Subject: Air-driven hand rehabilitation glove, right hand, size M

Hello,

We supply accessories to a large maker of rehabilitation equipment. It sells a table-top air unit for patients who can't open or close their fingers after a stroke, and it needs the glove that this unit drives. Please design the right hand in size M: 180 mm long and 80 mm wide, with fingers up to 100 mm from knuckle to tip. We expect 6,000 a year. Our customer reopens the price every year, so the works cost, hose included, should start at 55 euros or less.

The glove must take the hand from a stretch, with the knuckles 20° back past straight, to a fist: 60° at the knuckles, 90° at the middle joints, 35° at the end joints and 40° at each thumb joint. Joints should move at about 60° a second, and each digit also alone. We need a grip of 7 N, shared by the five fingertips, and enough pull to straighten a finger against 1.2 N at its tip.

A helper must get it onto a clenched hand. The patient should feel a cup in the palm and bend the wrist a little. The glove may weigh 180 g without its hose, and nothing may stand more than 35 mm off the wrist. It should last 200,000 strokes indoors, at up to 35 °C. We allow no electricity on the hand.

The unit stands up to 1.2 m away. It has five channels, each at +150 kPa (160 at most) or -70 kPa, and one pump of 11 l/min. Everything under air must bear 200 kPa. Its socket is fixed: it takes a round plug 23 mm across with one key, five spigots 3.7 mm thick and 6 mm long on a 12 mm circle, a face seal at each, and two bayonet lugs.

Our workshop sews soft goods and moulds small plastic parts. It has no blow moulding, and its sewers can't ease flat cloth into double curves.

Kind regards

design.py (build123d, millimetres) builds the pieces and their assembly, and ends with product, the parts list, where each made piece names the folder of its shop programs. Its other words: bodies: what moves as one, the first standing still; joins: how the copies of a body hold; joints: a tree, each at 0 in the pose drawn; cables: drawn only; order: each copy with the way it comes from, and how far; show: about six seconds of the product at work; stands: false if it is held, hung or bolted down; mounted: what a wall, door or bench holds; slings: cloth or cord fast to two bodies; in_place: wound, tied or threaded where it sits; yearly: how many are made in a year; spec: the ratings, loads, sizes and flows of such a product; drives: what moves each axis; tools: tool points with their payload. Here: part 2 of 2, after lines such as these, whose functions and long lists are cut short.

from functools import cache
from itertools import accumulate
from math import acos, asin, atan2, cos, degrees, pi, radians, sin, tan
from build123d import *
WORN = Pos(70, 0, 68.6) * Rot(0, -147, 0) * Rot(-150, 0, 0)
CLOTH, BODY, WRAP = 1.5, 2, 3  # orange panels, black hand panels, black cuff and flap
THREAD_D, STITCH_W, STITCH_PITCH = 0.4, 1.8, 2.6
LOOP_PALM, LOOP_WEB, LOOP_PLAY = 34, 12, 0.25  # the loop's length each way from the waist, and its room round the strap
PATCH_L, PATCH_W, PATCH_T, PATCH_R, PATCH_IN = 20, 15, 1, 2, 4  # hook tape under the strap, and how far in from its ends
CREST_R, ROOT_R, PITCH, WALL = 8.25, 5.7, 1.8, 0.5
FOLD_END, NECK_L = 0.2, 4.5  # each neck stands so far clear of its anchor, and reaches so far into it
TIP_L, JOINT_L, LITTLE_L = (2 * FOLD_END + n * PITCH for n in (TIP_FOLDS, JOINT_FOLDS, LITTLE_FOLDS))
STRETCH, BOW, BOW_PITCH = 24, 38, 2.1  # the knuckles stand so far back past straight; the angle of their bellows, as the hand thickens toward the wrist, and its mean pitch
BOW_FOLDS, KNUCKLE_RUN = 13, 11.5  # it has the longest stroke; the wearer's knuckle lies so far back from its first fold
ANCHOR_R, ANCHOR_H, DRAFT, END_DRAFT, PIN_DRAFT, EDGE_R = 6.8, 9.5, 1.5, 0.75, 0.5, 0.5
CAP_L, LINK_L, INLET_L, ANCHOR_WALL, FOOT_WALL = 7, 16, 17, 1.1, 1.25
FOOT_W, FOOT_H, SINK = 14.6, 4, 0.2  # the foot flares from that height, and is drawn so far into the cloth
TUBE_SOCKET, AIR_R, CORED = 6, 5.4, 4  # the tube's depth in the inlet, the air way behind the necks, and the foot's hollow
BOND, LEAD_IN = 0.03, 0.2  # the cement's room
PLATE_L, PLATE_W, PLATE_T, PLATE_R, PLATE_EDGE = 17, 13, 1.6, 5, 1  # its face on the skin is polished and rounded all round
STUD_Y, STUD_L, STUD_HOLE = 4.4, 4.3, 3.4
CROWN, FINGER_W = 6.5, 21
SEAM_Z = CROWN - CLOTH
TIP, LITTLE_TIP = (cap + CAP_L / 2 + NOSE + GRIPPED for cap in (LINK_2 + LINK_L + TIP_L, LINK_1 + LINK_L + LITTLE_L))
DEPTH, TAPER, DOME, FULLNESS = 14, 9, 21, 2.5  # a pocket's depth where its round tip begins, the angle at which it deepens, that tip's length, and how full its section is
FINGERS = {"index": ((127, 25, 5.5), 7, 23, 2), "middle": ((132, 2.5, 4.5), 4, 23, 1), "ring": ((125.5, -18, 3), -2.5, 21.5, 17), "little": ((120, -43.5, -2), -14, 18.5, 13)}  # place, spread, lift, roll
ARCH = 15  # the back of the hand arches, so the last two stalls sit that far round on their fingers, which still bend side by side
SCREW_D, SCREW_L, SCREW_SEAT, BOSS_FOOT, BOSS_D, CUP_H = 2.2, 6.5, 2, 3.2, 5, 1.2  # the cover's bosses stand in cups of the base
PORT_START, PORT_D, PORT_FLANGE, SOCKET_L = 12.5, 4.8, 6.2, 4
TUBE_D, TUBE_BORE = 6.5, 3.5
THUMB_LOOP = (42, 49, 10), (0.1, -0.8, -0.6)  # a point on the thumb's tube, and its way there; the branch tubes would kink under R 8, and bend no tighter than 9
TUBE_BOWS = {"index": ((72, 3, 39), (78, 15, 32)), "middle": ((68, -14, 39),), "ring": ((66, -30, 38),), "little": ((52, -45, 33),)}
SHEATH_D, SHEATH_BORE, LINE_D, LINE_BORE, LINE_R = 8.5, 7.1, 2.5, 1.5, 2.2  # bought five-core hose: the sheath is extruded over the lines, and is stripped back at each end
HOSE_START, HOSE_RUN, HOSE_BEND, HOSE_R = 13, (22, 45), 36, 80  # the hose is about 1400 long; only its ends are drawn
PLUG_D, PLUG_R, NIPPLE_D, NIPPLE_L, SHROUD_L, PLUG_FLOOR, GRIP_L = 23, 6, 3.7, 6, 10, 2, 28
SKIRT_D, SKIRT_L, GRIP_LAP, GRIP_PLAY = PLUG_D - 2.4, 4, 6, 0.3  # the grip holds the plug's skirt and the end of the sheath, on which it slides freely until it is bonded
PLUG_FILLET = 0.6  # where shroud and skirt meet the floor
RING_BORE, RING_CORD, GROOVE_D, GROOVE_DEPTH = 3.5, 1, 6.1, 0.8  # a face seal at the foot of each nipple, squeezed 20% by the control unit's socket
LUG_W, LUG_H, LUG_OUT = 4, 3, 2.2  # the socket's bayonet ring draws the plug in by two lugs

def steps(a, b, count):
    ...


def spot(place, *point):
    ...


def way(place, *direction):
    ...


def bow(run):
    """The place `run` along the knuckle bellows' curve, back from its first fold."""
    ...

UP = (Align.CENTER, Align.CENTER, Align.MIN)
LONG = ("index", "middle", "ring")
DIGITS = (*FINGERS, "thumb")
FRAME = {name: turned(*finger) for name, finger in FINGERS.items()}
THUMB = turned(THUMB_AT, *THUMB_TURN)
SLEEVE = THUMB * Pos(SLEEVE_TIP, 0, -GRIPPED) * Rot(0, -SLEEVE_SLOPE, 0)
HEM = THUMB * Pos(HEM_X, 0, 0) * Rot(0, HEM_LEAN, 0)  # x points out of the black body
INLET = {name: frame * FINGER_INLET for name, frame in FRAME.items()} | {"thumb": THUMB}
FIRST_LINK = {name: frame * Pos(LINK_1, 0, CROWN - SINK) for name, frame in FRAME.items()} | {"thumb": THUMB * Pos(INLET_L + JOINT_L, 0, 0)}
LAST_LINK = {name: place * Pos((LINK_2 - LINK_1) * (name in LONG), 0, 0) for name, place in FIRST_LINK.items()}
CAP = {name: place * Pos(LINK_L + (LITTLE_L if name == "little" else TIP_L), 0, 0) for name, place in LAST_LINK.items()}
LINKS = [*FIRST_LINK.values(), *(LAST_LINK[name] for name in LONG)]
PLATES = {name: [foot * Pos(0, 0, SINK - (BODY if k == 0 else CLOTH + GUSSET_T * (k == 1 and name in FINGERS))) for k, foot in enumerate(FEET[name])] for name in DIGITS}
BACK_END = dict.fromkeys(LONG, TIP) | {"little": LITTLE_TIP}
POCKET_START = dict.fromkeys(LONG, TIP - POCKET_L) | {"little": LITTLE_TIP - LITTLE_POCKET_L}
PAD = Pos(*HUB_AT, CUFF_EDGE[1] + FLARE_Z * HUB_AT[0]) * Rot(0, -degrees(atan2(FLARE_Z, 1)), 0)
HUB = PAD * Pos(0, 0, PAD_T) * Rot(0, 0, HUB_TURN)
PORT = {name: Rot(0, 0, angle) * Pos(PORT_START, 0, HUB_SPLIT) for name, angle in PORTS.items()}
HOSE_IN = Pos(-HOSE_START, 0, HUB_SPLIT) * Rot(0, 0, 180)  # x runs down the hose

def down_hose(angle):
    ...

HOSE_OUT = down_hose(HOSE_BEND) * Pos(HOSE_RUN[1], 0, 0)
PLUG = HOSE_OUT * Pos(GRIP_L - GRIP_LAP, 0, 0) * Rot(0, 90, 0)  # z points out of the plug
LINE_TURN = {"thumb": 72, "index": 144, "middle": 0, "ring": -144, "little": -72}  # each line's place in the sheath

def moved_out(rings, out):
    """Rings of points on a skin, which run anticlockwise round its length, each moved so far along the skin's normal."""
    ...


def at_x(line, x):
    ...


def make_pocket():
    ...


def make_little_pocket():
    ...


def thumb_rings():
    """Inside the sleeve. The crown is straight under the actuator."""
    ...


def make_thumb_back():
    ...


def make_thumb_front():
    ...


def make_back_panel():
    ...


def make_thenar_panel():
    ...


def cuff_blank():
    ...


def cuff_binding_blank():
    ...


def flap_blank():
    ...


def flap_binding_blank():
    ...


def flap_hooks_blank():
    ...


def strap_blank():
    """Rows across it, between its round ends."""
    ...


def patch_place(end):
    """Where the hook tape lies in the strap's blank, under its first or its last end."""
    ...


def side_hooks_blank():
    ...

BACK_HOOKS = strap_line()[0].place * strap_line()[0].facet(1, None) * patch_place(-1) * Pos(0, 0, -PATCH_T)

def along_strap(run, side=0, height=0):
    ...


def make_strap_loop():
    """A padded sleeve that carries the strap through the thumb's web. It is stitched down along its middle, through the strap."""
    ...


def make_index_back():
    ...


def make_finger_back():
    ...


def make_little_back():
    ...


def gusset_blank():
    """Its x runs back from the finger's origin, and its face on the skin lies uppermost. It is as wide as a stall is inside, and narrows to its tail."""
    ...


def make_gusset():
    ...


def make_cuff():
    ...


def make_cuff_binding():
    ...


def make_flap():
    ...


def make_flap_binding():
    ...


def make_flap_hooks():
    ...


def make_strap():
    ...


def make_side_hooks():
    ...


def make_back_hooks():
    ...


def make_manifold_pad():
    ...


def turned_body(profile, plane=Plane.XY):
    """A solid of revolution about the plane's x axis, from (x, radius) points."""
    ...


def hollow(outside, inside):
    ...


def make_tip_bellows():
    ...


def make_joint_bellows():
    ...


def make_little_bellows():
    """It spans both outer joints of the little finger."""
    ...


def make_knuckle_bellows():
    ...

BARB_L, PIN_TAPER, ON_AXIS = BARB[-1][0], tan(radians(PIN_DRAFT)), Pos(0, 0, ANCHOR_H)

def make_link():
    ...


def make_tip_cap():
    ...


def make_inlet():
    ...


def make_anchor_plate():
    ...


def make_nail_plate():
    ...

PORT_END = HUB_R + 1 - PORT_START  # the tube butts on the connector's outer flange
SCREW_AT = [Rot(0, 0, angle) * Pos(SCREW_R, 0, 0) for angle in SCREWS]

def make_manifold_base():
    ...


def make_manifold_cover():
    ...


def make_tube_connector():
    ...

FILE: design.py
def make_screw():
    with BuildPart() as screw:
        Cylinder(2.1, 1.8, align=UP)
        fillet(screw.edges().sort_by(Axis.Z)[-1], 0.9)
        Cylinder(SCREW_D / 2, SCREW_L, align=(Align.CENTER, Align.CENTER, Align.MAX))
        chamfer(screw.edges().sort_by(Axis.Z)[0], 0.9)
        with Locations((0, 0, 1.8)):
            Box(2.2, 0.5, 2, mode=Mode.SUBTRACT)
            Box(0.5, 2.2, 2, mode=Mode.SUBTRACT)
    return screw.part


# ---------------------------------------------------------------- hoses and plug
def hose(edges, d, bore):
    path = Wire(edges)
    with BuildPart() as tube:
        with BuildSketch(Plane(edges[0] @ 0, z_dir=edges[0] % 0)):
            Circle(d / 2)
            Circle(bore / 2, mode=Mode.SUBTRACT)
        sweep(path=path)
    return tube.part


def between(a, b, out=1.0, back=1.0):
    """A free curve from place a to place b, along their x axes."""
    reach = (b.position - a.position).length / 3
    return Edge.make_bezier(a.position, spot(a, out * reach, 0, 0), spot(b, -back * reach, 0, 0), b.position)


def branch_tube(name, free):
    """`free` gives its run from the manifold's barb to the inlet's socket."""
    start, end = HUB * PORT[name] * Pos(PORT_END, 0, 0), INLET[name] * Pos(TUBE_SOCKET, 0, ANCHOR_H)
    a, b = start * Pos(BARB_L - 1, 0, 0), end * Pos(-TUBE_SOCKET - 2, 0, 0)
    return hose([Edge.make_line(start.position, a.position), *free(a, b), Edge.make_line(b.position, end.position)], TUBE_D, TUBE_BORE)


def finger_tube(name):
    def bowed(a, b):
        points = [a.position, *map(Vector, TUBE_BOWS[name]), b.position]
        runs = list(accumulate(((q - p).length for p, q in zip(points, points[1:])), initial=0))
        return [Edge.make_spline(points, [way(a, 1, 0, 0), way(b, 1, 0, 0)], parameters=runs, scale=False)]

    return branch_tube(name, bowed)


def make_index_tube():
    return finger_tube("index")


def make_middle_tube():
    return finger_tube("middle")


def make_ring_tube():
    return finger_tube("ring")


def make_little_tube():
    return finger_tube("little")


def make_thumb_tube():
    loop = Location(Plane(THUMB_LOOP[0], x_dir=THUMB_LOOP[1], z_dir=Vector(THUMB_LOOP[1]).cross(Vector(1, 0, 0))))
    return branch_tube("thumb", lambda a, b: [between(a, loop, 1.55, 1.55), between(loop, b, 2, 1)])


def hose_run(off):
    places = [place * off for place in (HOSE_IN, *(down_hose(a) for a in (0, HOSE_BEND / 2, HOSE_BEND)), HOSE_OUT)]
    p = [place.position for place in places]
    return [Edge.make_line(p[0], p[1]), Edge.make_three_point_arc(*p[1:4]), Edge.make_line(p[3], p[4])]


def make_hose_sheath():
    return hose(hose_run(Location()), SHEATH_D, SHEATH_BORE)


def across_hose(name, radius):
    return Rot(LINE_TURN[name], 0, 0) * Pos(0, 0, radius)


def air_line(name):
    port, off = PORT[name] * Rot(0, 0, 180), across_hose(name, LINE_R)
    socket = HOSE_OUT * Pos(GRIP_L - GRIP_LAP - PLUG_FLOOR - SOCKET_L, 0, 0) * across_hose(name, PLUG_R)
    edges = [Edge.make_line(spot(port, -SOCKET_L, 0, 0), port.position), between(port, HOSE_IN * off, 1.3, 1.3), *hose_run(off), between(HOSE_OUT * off, socket), Edge.make_line(socket.position, spot(socket, SOCKET_L, 0, 0))]
    return hose(edges, LINE_D, LINE_BORE)


def make_index_line():
    return air_line("index")


def make_middle_line():
    return air_line("middle")


def make_ring_line():
    return air_line("ring")


def make_little_line():
    return air_line("little")


def make_thumb_line():
    return air_line("thumb")


NIPPLES = {name: spot(Rot(0, -90, 0) * across_hose(name, PLUG_R), 0, 0, 0) for name in DIGITS}


def make_plug():
    with BuildPart() as plug:
        with Locations((0, 0, -PLUG_FLOOR)):
            Cone(PLUG_D / 2, PLUG_D / 2 - 0.15, PLUG_FLOOR + SHROUD_L, align=UP)
        with BuildSketch(Plane.XY.offset(-PLUG_FLOOR)):  # the key lets it in one way only
            with Locations((-PLUG_D / 2, 0)):
                Rectangle(2, 2.5)
        extrude(amount=PLUG_FLOOR + SHROUD_L - 1, taper=1)
        with BuildSketch(Plane.XY.offset(-PLUG_FLOOR)), GridLocations(0, PLUG_D + LUG_OUT - 1, 1, 2):
            RectangleRounded(LUG_W, LUG_OUT + 1, 0.6)
        extrude(amount=LUG_H, taper=2)
        Cone(PLUG_D / 2 - 1.35, PLUG_D / 2 - 1.2, SHROUD_L, align=UP, mode=Mode.SUBTRACT)
        with Locations((0, 0, -PLUG_FLOOR - SKIRT_L)):
            Cone(SKIRT_D / 2 - 0.05, SKIRT_D / 2, SKIRT_L, align=UP)
            Cone(SKIRT_D / 2 - 1.1, SKIRT_D / 2 - 1.15, SKIRT_L, align=UP, mode=Mode.SUBTRACT)
        corners = plug.edges().filter_by(GeomType.CIRCLE).filter_by(lambda edge: edge.radius > PLUG_R and -PLUG_FLOOR - 0.01 < edge.center().Z < 0.01)
        fillet([min(level, key=lambda edge: edge.radius) for level in corners.group_by(Axis.Z)], PLUG_FILLET)
        with Locations(list(NIPPLES.values())):
            with Locations((0, 0, -GROOVE_DEPTH)):
                Cylinder(GROOVE_D / 2, GROOVE_DEPTH, align=UP, mode=Mode.SUBTRACT)
                Cone(NIPPLE_D / 2, NIPPLE_D / 2 - 0.07, GROOVE_DEPTH + NIPPLE_L, align=UP)
            with Locations((0, 0, -PLUG_FLOOR - SOCKET_L)):
                Cone(LINE_D / 2 + 1.1, LINE_D / 2 + 1.15, SOCKET_L, align=UP)
                Cone(LINE_D / 2 + 0.08, LINE_D / 2 + 0.03, SOCKET_L, align=UP, mode=Mode.SUBTRACT)
                Cone(LINE_D / 2 + 0.1 + LEAD_IN, LINE_D / 2, 2 * LEAD_IN, align=UP, mode=Mode.SUBTRACT)
            with Locations((0, 0, -PLUG_FLOOR)):
                Cone(LINE_BORE / 2, LINE_BORE / 2 + 0.08, PLUG_FLOOR + NIPPLE_L, align=UP, mode=Mode.SUBTRACT)
    return plug.part


def grip_body(inside):
    top, neck = -PLUG_FLOOR, (SHEATH_D + GRIP_PLAY) / 2
    if inside:
        return turned_body([(-GRIP_L, neck), (-GRIP_L + 5, neck + 0.05), (top - 11.5, SKIRT_D / 2 - 0.15), (top, SKIRT_D / 2 + 0.09)], Plane.ZX)
    return turned_body([(-GRIP_L, neck + 1.3), (-GRIP_L + 4, neck + 1.5), (top - 12, PLUG_D / 2), (top, PLUG_D / 2 + 0.2)], Plane.ZX)


def make_plug_grip():
    return hollow(grip_body(False), grip_body(True))


def make_o_ring():
    with BuildPart() as ring:
        Torus((RING_BORE + RING_CORD) / 2, RING_CORD / 2)
    return ring.part


if __name__ == "__main__":
    link, cap, inlet, connector, screw, ring = make_link(), make_tip_cap(), make_inlet(), make_tube_connector(), make_screw(), make_o_ring()
    tip_bellows, joint_bellows, knuckle_bellows = make_tip_bellows(), make_joint_bellows(), make_knuckle_bellows()
    anchor_plate, nail_plate, gusset, back, pouch = make_anchor_plate(), make_nail_plate(), make_gusset(), make_finger_back(), make_pocket()
    assembly = Compound(children=[
        WORN * cuff_blank()[0].place * make_cuff(),  # Cuff-1
        WORN * cuff_binding_blank()[0].place * make_cuff_binding(),  # Cuff binding-1
        WORN * flap_blank()[0].place * make_flap(),  # Flap-1
        WORN * flap_binding_blank()[0].place * make_flap_binding(),  # Flap binding-1
        WORN * flap_hooks_blank()[0].place * make_flap_hooks(),  # Flap hooks-1
        WORN * strap_blank()[0].place * make_strap(),  # Strap-1
        WORN * side_hooks_blank()[0].place * make_side_hooks(),  # Side hooks-1
        WORN * BACK_HOOKS * make_back_hooks(),  # Back hooks-1
        WORN * make_strap_loop(),  # Strap loop-1
        WORN * make_back_panel(),  # Back panel-1
        WORN * SLEEVE * make_thenar_panel(),  # Thenar panel-1
        *[WORN * FRAME[name] * gusset_blank()[0].place * gusset for name in FINGERS],  # Gusset
        WORN * FRAME["index"] * Pos(0, 0, SEAM_Z) * make_index_back(),  # Index back-1
        *[WORN * FRAME[name] * Pos(0, 0, SEAM_Z) * back for name in LONG[1:]],  # Finger back
        WORN * FRAME["little"] * Pos(0, 0, SEAM_Z) * make_little_back(),  # Little back-1
        *[WORN * FRAME[name] * Pos(TIP, 0, SEAM_Z) * pouch for name in LONG],  # Pocket
        WORN * FRAME["little"] * Pos(LITTLE_TIP, 0, SEAM_Z) * make_little_pocket(),  # Little pocket-1
        WORN * SLEEVE * make_thumb_back(),  # Thumb back-1
        WORN * SLEEVE * make_thumb_front(),  # Thumb front-1
        *[WORN * INLET[name] * inlet for name in DIGITS],  # Inlet
        *[WORN * place * link for place in LINKS],  # Link
        *[WORN * CAP[name] * cap for name in DIGITS],  # Tip cap
        *[WORN * place * anchor_plate for name in DIGITS for place in PLATES[name][:-1]],  # Anchor plate
        *[WORN * PLATES[name][-1] * nail_plate for name in DIGITS],  # Nail plate
        *[WORN * FIRST_LINK[name] * ON_AXIS * knuckle_bellows for name in FINGERS],  # Knuckle bellows
        *[WORN * LAST_LINK[name] * Pos(-JOINT_L, 0, ANCHOR_H) * joint_bellows for name in (*LONG, "thumb")],  # Joint bellows
        *[WORN * LAST_LINK[name] * Pos(LINK_L, 0, ANCHOR_H) * tip_bellows for name in (*LONG, "thumb")],  # Tip bellows
        WORN * LAST_LINK["little"] * Pos(LINK_L, 0, ANCHOR_H) * make_little_bellows(),  # Little bellows-1
        WORN * PAD * make_manifold_pad(),  # Manifold pad-1
        WORN * HUB * make_manifold_base(),  # Manifold base-1
        WORN * HUB * make_manifold_cover(),  # Manifold cover-1
        *[WORN * HUB * place * Pos(0, 0, SCREW_SEAT) * Rot(180, 0, 0) * screw for place in SCREW_AT],  # Screw
        *[WORN * HUB * PORT[name] * connector for name in DIGITS],  # Tube connector
        WORN * make_index_tube(),  # Index tube-1
        WORN * make_middle_tube(),  # Middle tube-1
        WORN * make_ring_tube(),  # Ring tube-1
        WORN * make_little_tube(),  # Little tube-1
        WORN * make_thumb_tube(),  # Thumb tube-1
        WORN * HUB * make_hose_sheath(),  # Hose sheath-1
        WORN * HUB * make_index_line(),  # Index line-1
        WORN * HUB * make_middle_line(),  # Middle line-1
        WORN * HUB * make_ring_line(),  # Ring line-1
        WORN * HUB * make_little_line(),  # Little line-1
        WORN * HUB * make_thumb_line(),  # Thumb line-1
        WORN * HUB * PLUG * make_plug(),  # Plug-1
        WORN * HUB * PLUG * make_plug_grip(),  # Plug grip-1
        *[WORN * HUB * PLUG * Pos(NIPPLES[name]) * Pos(0, 0, RING_CORD / 2 - GROOVE_DEPTH) * ring for name in DIGITS],  # O-ring
    ])


# ---------------------------------------------------------------- the product
ORANGE, BLACK, RUST = "#f78f33 fabric", "#1c1c1c fabric", "#d2622a fabric"
HOSE, BRANCH = f"five-core polyurethane air hose {SHEATH_D}, with cores of {LINE_D} x {LINE_BORE}", f"soft polyurethane tube {TUBE_D} x {TUBE_BORE}"
BAR, TOP_BAR, VACUUM = 1.5, 1.6, 0.7  # working and highest pressure, and suction
PISTON = pi / 4 * (ROOT_R + CREST_R - WALL) ** 2  # a bellows' mean area, which pushes 21 N and pulls 10
# The rated torque is what suction gives to open the hand: the pocket bears on the fingertip, so the lever reaches to the wearer's joint.
# Pressure works against the cloth, on a shorter lever. That is the peak. The folds take more of the thrust the further they open.
CLOTH_LEVER, JOINT_LEVER = ANCHOR_H + CLOTH / 2 - SINK, 16


def torque(bar, lever):
    return round(bar / 10 * PISTON * lever / 1000, 3)


def made(material, finish, *names, **more):
    return {name: {"folder": name.lower().replace(" ", "_"), "material": material, "finish": finish, **more} for name in names}


def tube(name, sold_as, material, d, grams):
    return {name: {"bought": f"{sold_as}, cut to length", "material": material, "finish": "#8e9398 plastic", "flexible": True, "tube": d, "grams": grams}}


def copies(name, count=1):
    return [f"{name}-{k}" for k in range(1, count + 1)]


def world(place, *point):
    return [round(v, 2) for v in spot(WORN * place, *point)]


def toward(place, *direction):
    return [round(v, 4) for v in way(WORN * place, *direction)]


def put(names, place, direction, travel):
    return {"put": names if isinstance(names, list) else [names], "from": toward(place, *direction), "travel": travel}


GLOVE = Location()
AXIS_OF = FRAME | {name: FRAME[name] * Rot(-ARCH, 0, 0) for name in ("ring", "little")} | {"thumb": THUMB}
KNUCKLE = bow(KNUCKLE_RUN)
# A bellows lengthens and bends over the wearer's joint, while the cloth under it is drawn taut. The glove has no hinges: each axis lies
# in that cloth, 6 over the wearer's own, and the little finger's "IP" is its two outer joints under one bellows
# Each digit from the hand outward, a row a joint: name, range, bellows, the joint's place on it from the face of the anchor ahead, and that anchor.
CHAINS = {name: [
    ("MCP", STRETCH + 90, f"Knuckle bellows-{k}", KNUCKLE, f"Link-{k}"),
    ("PIP", 110, f"Joint bellows-{k}", Pos(-JOINT_L / 2, 0, 0), f"Link-{k + 5}"),
    ("DIP", 60, f"Tip bellows-{k}", Pos(-TIP_L / 2, 0, 0), f"Tip cap-{k}"),
] for k, name in enumerate(LONG, 1)} | {"little": [
    ("MCP", STRETCH + 90, "Knuckle bellows-4", KNUCKLE, "Link-4"),
    ("IP", 140, "Little bellows-1", Pos(-LITTLE_L / 2, 0, 0), "Tip cap-4"),
], "thumb": [
    ("MCP", 50, "Joint bellows-4", Pos(-JOINT_L / 2, 0, 0), "Link-5"),
    ("IP", 60, "Tip bellows-4", Pos(-TIP_L / 2, 0, 0), "Tip cap-5"),
]}
PLACE_OF = dict(zip(copies("Inlet", 5) + copies("Link", 8) + copies("Tip cap", 5), [*INLET.values(), *LINKS, *CAP.values()]))
ANCHORS = {name: [f"Inlet-{k}", *(row[-1] for row in CHAINS[name])] for k, name in enumerate(DIGITS, 1)}
PLATE_OF = dict(zip([piece for name in DIGITS for piece in ANCHORS[name][:-1]] + copies("Tip cap", 5), copies("Anchor plate", 13) + copies("Nail plate", 5)))
PIVOTS = {name: [spot(PLACE_OF[ahead] * ON_AXIS * middle, 0, 0, -CLOTH_LEVER) for *_, middle, ahead in CHAINS[name]] for name in DIGITS}
BACK_OF = dict(zip(DIGITS, ["Index back-1", *copies("Finger back", 2), "Little back-1", "Thumb back-1"]))
FRONT_OF = dict(zip(DIGITS, [*copies("Pocket", 3), "Little pocket-1", "Thumb front-1"]))
GUSSET_OF = dict(zip(FINGERS, copies("Gusset", 4)))

SEAMS = [
    ("Cuff-1", "Cuff binding-1"), ("Cuff-1", "Back panel-1"), ("Cuff-1", "Flap-1"), ("Back panel-1", "Thenar panel-1"),
    ("Flap-1", "Flap binding-1"), ("Flap-1", "Flap hooks-1"), ("Strap-1", "Side hooks-1"), ("Strap-1", "Back hooks-1"), ("Strap-1", "Strap loop-1"), ("Strap loop-1", "Back panel-1"),
    ("Thumb back-1", "Thenar panel-1"), ("Thumb front-1", "Thenar panel-1"), ("Little back-1", "Back panel-1"), ("Little pocket-1", "Back panel-1"),
    *((BACK_OF[name], FRONT_OF[name]) for name in DIGITS),
    *((GUSSET_OF[name], piece) for name in FINGERS for piece in ("Back panel-1", BACK_OF[name], FRONT_OF[name])),
]

bodies, joints, drives, actuators = {"hand": []}, [], [], []
slings, joins = [["Back panel-1", "hand", "little MCP"]], [[*pair, "sew"] for pair in SEAMS]
for name, chain in CHAINS.items():
    parent, behind, links = "hand", ANCHORS[name][0], [f"{name} {row[0]}" for row in chain]
    welded = [{"put": [behind]}]
    joins += [[behind, PLATE_OF[behind], "glue"], [behind, "Back panel-1" if name in FINGERS else "Thenar panel-1", "glue"]]
    for link, pivot, (_, end, folds, _, ahead) in zip(links, PIVOTS[name], chain):
        bodies[link] = [folds, ahead, PLATE_OF[ahead]]
        joints.append({"name": link, "type": "hinge", "on": parent, "moves": link, "at": world(GLOVE, pivot), "axis": toward(AXIS_OF[name], 0, 1, 0), "range": [0, end], "flexes": folds})
        # The bellows of one digit share its air line, so five channels work these thirteen drives
        drives.append({"joint": link, "by": [behind, folds], "rated": torque(VACUUM, JOINT_LEVER), "peak": torque(TOP_BAR, CLOTH_LEVER), "speed": 60})
        joins += [[folds, behind, "glue"], [folds, ahead, "glue"], [ahead, PLATE_OF[ahead], "glue"], [ahead, BACK_OF[name], "glue"]]
        welded += [put(folds, PLACE_OF[behind], (1, 0, 0), 10), put(ahead, PLACE_OF[ahead], (1, 0, 0), 10)]
        parent, behind = link, ahead
    actuators.append({"group": f"{name} actuator", "steps": welded})
    bodies[links[-2]] += [BACK_OF[name], FRONT_OF[name]]
    slings += [[piece, links[0] if name in FINGERS else "hand", links[-1]] for piece in (BACK_OF[name], FRONT_OF[name])]
    joins.append([PLATE_OF[behind], FRONT_OF[name], "glue"])
    if name in FINGERS:
        bodies[links[0]].append(GUSSET_OF[name])
        slings.append([GUSSET_OF[name], "hand", links[0]])
        joins.append([GUSSET_OF[name], PLATE_OF[ANCHORS[name][1]], "glue"])

joins += [["Plug-1", "Plug grip-1", "glue"], ["Hose sheath-1", "Plug grip-1", "glue"], ["Hose sheath-1", "Manifold base-1", "glue"], ["Manifold pad-1", "Manifold base-1", "glue"]]
joins.append(["Cuff-1", "Manifold pad-1", "sew"])
for k, name in enumerate(DIGITS, 1):
    line, branch = f"{name.title()} line-1", f"{name.title()} tube-1"
    joins += [[branch, f"Inlet-{k}", "glue"], [branch, f"Tube connector-{k}", "press"], [line, f"Tube connector-{k}", "glue"], [line, "Plug-1", "glue"], [f"O-ring-{k}", "Plug-1", "press"]]


def sewn_digit(name):
    """Back and pocket are edge-stitched together, with the gusset between them, and sewn to the body. No stiff part is in yet."""
    along, inner = FRAME.get(name, SLEEVE), [GUSSET_OF[name]] if name in FINGERS else []
    stall = [{"put": [BACK_OF[name]]}, *(put(piece, along, (0, 0, -1), 30) for piece in (*inner, FRONT_OF[name]))]
    return [{"group": name, "steps": stall}, put(f"@{name}", INLET[name] if name in FINGERS else HEM, (1, 0, 0), 40)]


# A plate's way out: down until its studs are free, back along its digit to that x, and away through the open palm
PLATE_DROP, PLATE_TURN = STUD_L + 0.5, dict.fromkeys(FINGERS, 5) | {"thumb": 25}
PLATE_EXIT = dict.fromkeys(FINGERS, [(10, 0, -80)]) | {"thumb": [way(THUMB, 0, 0, -14), way(THUMB, -45, 0, 0), (120, -15, -5)]}


def fitted_digit(name):
    """The actuator, tested for leaks, is laid on the cloth. Each plate goes in from the open palm, along the limp stall, and up through its slots."""
    along, fitted = FRAME.get(name, THUMB), []
    for piece in ANCHORS[name][::-1]:
        place = PLACE_OF[piece]
        back = way(along, PLATE_TURN[name] - spot(along.inverse(), place.position).X - PLATE_L / 2, 0, 0)
        fitted.append({"put": [PLATE_OF[piece]], "path": [toward(GLOVE, *move) for move in (way(place, 0, 0, -PLATE_DROP), *[back] * (piece not in copies("Inlet", 4)), *PLATE_EXIT[name])]})
    return [put(f"@{name} actuator", along, (0, 0, 1), 30), *fitted]


def thread(finish, stitches):
    """A line of stitches through (body, point in the glove's frame)."""
    points = [spot(WORN, point) for _, point in stitches]
    heading = lambda k: (points[min(k + 1, len(points) - 1)] - points[max(k - 1, 0)]).normalized()
    return {"d": THREAD_D, "finish": finish, "through": [[body, [round(v, 2) for v in points[k]], [round(v, 3) for v in heading(k)]] for k, (body, _) in enumerate(stitches)]}


def zigzag(name, points, side):
    """Stitches along a seam of that digit, which swing to that side of it and back."""
    line, stitches = Wire.make_polygon(points, close=False), []
    for k, point in enumerate(line.positions(steps(0, 1, 2 * round(line.length / STITCH_PITCH / 2)))):
        passed = [f"{name} {row[0]}" for row, pivot in zip(CHAINS[name], PIVOTS[name]) if (point - pivot).dot(way(AXIS_OF[name], 1, 0, 0)) > 0]
        stitches.append((["hand", *passed][-1], point + side * (-1) ** k * STITCH_W / 2))
    return thread(RUST, stitches)


def overlock(name):
    """Over a stall's side seam: up one side, round the tip and down the other."""
    half, reach, start, tip = FINGER_W / 2 + THREAD_D / 2, DOME + THREAD_D / 2, POCKET_START[name], BACK_END[name]
    rim = [(start, -half), *((tip - DOME + reach * cos(radians(a)), half * sin(radians(a))) for a in steps(-90, 90, 18)), (start, half)]
    return zigzag(name, [spot(FRAME[name], *point, SEAM_Z + CLOTH / 3) for point in rim], way(FRAME[name], 0, 0, 1))


def sleeve_stitches():
    """The thumb's side seam, and the hem that holds it to the black body from one side of the inlet round to the other."""
    ribs = [[spot(HEM.inverse() * SLEEVE, point) for point in rib] for rib in zip(*moved_out(thumb_rings(), CLOTH + THREAD_D / 2))]
    left, right = ([at_x(rib, 0), *(point for point in rib if point.X > 1)] for rib in ribs[6::12])
    seam, hem = ([spot(HEM, point) for point in line] for line in (left + right[::-1], [at_x(rib, STITCH_W / 4) for rib in ribs[2:-1]]))
    return [zigzag("thumb", seam, way(SLEEVE, 0, 0, 1)), zigzag("thumb", hem, way(HEM, 1, 0, 0))]


def on_cloth(blank, points):
    return [("hand", spot(blank.place, blank.at(point, blank.t + THREAD_D / 2))) for point in points]


def box_stitch(end):
    """Round the hook tape under one end of the strap."""
    box = Face.make_rect(PATCH_L - 3, PATCH_W - 3).outer_wire()
    return thread(RUST, on_cloth(strap_blank()[0], [spot(patch_place(end), point) for point in box.positions(steps(0, 1, 24))]))


def loop_stitch():
    return thread(RUST, [("hand", along_strap(run, 0, 2 * CLOTH + LOOP_PLAY + THREAD_D / 2)) for run in steps(1.5 - LOOP_PALM, LOOP_WEB - 1.5, 16)])


def curl(digits, *angles):
    return {f"{name} {row[0]}": angle for name in digits for row, angle in zip(CHAINS[name], angles)}


threads = [
    *map(overlock, FINGERS),
    *sleeve_stitches(),
    loop_stitch(),
    *map(box_stitch, (1, -1)),
    *(thread(BLACK, on_cloth(blank, [row[-2] for row in rows])) for blank, rows in (cuff_binding_blank(), flap_binding_blank())),
]

# Supply: air from the control unit's diaphragm pump, +150 kPa (160 at most) to curl and -70 kPa to stretch, 11 l/min, through the keyed plug.
# Each digit has its own valve there and its own line here. The glove carries no wires; the unit's stop button vents all five lines
product = {
    "name": "Pneumatic hand rehabilitation glove",
    "yearly": 6000,
    "pieces": {
        **made("fabric", BLACK, "Cuff", "Flap", "Back panel", "Thenar panel", "Gusset", "Cuff binding", "Flap binding", "Flap hooks", "Side hooks", "Back hooks", "Manifold pad"),
        **made("fabric", ORANGE, "Pocket", "Little pocket", "Thumb back", "Thumb front", inside=BLACK),
        **made("fabric", ORANGE, "Index back", "Finger back", "Little back", "Strap", "Strap loop"),
        **made("TPU", "black rubber", "Knuckle bellows", "Joint bellows", "Tip bellows", "Little bellows", flexible=True),
        **made("PC-ABS", "black plastic", "Inlet", "Link", "Tip cap", "Anchor plate", "Nail plate", "Tube connector", "Plug"),
        **made("ABS", "black plastic", "Manifold base", "Manifold cover", "Plug grip"),
        "Screw": {"bought": f"TAPPING {SCREW_D}x{SCREW_L}"},
        "O-ring": {"bought": f"ORING {RING_BORE}x{RING_CORD}"},
        **tube("Hose sheath", HOSE, "TPU", SHEATH_D, 2.4),
        **{k: v for name, grams in zip(DIGITS, (1.6, 1.7, 1.8, 2.2, 2.6)) for k, v in (tube(f"{name.title()} tube", BRANCH, "TPU", TUBE_D, grams) | tube(f"{name.title()} line", HOSE, "TPU", LINE_D, 0.6)).items()},
    },
    "bodies": bodies,
    "joins": joins,
    "joints": joints,
    "drives": drives,
    "slings": slings,
    "cables": threads,

    # The grip is rated 7 N, which the five fingertips share.
    "tools": [{"on": f"Tip cap-{k}", "at": world(CAP[name], CAP_L, 0, -2 * CROWN), "payload_kg": 0.145} for k, name in enumerate(DIGITS, 1)],
    "order": [
        {"put": ["Cuff-1"]},
        put("Cuff binding-1", GLOVE, (-1, 0, 0), 20),
        put("Back panel-1", GLOVE, (1, 0, 0), 20),
        put("Thenar panel-1", GLOVE, (0, 1, 0), 50),
        {"group": "flap", "steps": [{"put": ["Flap-1"]}, put("Flap binding-1", GLOVE, (0, 0, -1), 50), put("Flap hooks-1", GLOVE, (0, -0.7, 0.7), 30)]},
        put("@flap", GLOVE, (0, 0, -1), 50),
        *(step for name in DIGITS for step in sewn_digit(name)),
        put("Strap loop-1", GLOVE, (1, 0, -1), 50),
        put("Side hooks-1", GLOVE, (0, -1, -0.3), 20),
        put("Back hooks-1", BACK_HOOKS, (0, 0, 1), 20),
        {"put": ["Strap-1"], "in_place": "threaded"},  # its two hook patches are sewn on first, and come with it
        *actuators,  # every seam is sewn by now
        *(step for name in DIGITS for step in fitted_digit(name)),
        {"group": "hose", "steps": [
            {"put": ["Plug-1"]},  # the grip waits 35 back on the hose's end while the lines are bonded into their sockets in the open
            {"put": ["Hose sheath-1", *(f"{name.title()} line-1" for name in DIGITS)], "in_place": "threaded"},
            put("Plug grip-1", HUB * PLUG, (0, 0, -1), 35),
            put(copies("O-ring", 5), HUB * PLUG, (0, 0, 1), 20),
            *(put(f"Tube connector-{k}", HUB * PORT[name], (1, 0, 0), 10) for k, name in enumerate(DIGITS, 1)),
        ]},
        {"group": "manifold", "steps": [
            {"put": ["Manifold base-1"]},
            put("Manifold pad-1", HUB, (0, 0, -1), 10),
            put("@hose", HUB, (0, 0, 1), 20),
            put("Manifold cover-1", HUB, (0, 0, 1), 20),
            put(copies("Screw", 3), HUB, (0, 0, -1), 15),
        ]},
        put("@manifold", HUB, (0, 0, 1), 50),
        *({"put": [f"{name.title()} tube-1"], "in_place": "threaded"} for name in DIGITS),
    ],
    "show": [
        {"move": curl(FINGERS, 78, 88, 48) | curl(["thumb"], 15, 30), "seconds": 2},  # the fist
        {"move": curl(DIGITS, 0, 0, 0), "seconds": 1.5},
        {"move": curl(["index"], 62, 45, 25) | curl(["thumb"], 28, 25), "seconds": 1.3},  # single digits, each on its own line
        {"move": curl(DIGITS, 0, 0, 0), "seconds": 1.2},
    ],
    "stands": False,
    "mounted": ["Cuff-1"],  # worn on the wrist, and the hand fills the cloth
    "spec": {
        "grams": 145,
        "loads": [{"in": f"{name} bellows-1", "bar": 2} for name in ("Knuckle", "Joint", "Tip", "Little")],  # the proof pressure
        "flows": [{"of": "air", "bar": BAR, "in": world(HUB * PLUG * Pos(NIPPLES[name]), 0, 0, NIPPLE_L - 1), "out": world(CAP[name], -FOLD_END, 0, ANCHOR_H), "bore": 1.2} for name in DIGITS],
    },
}
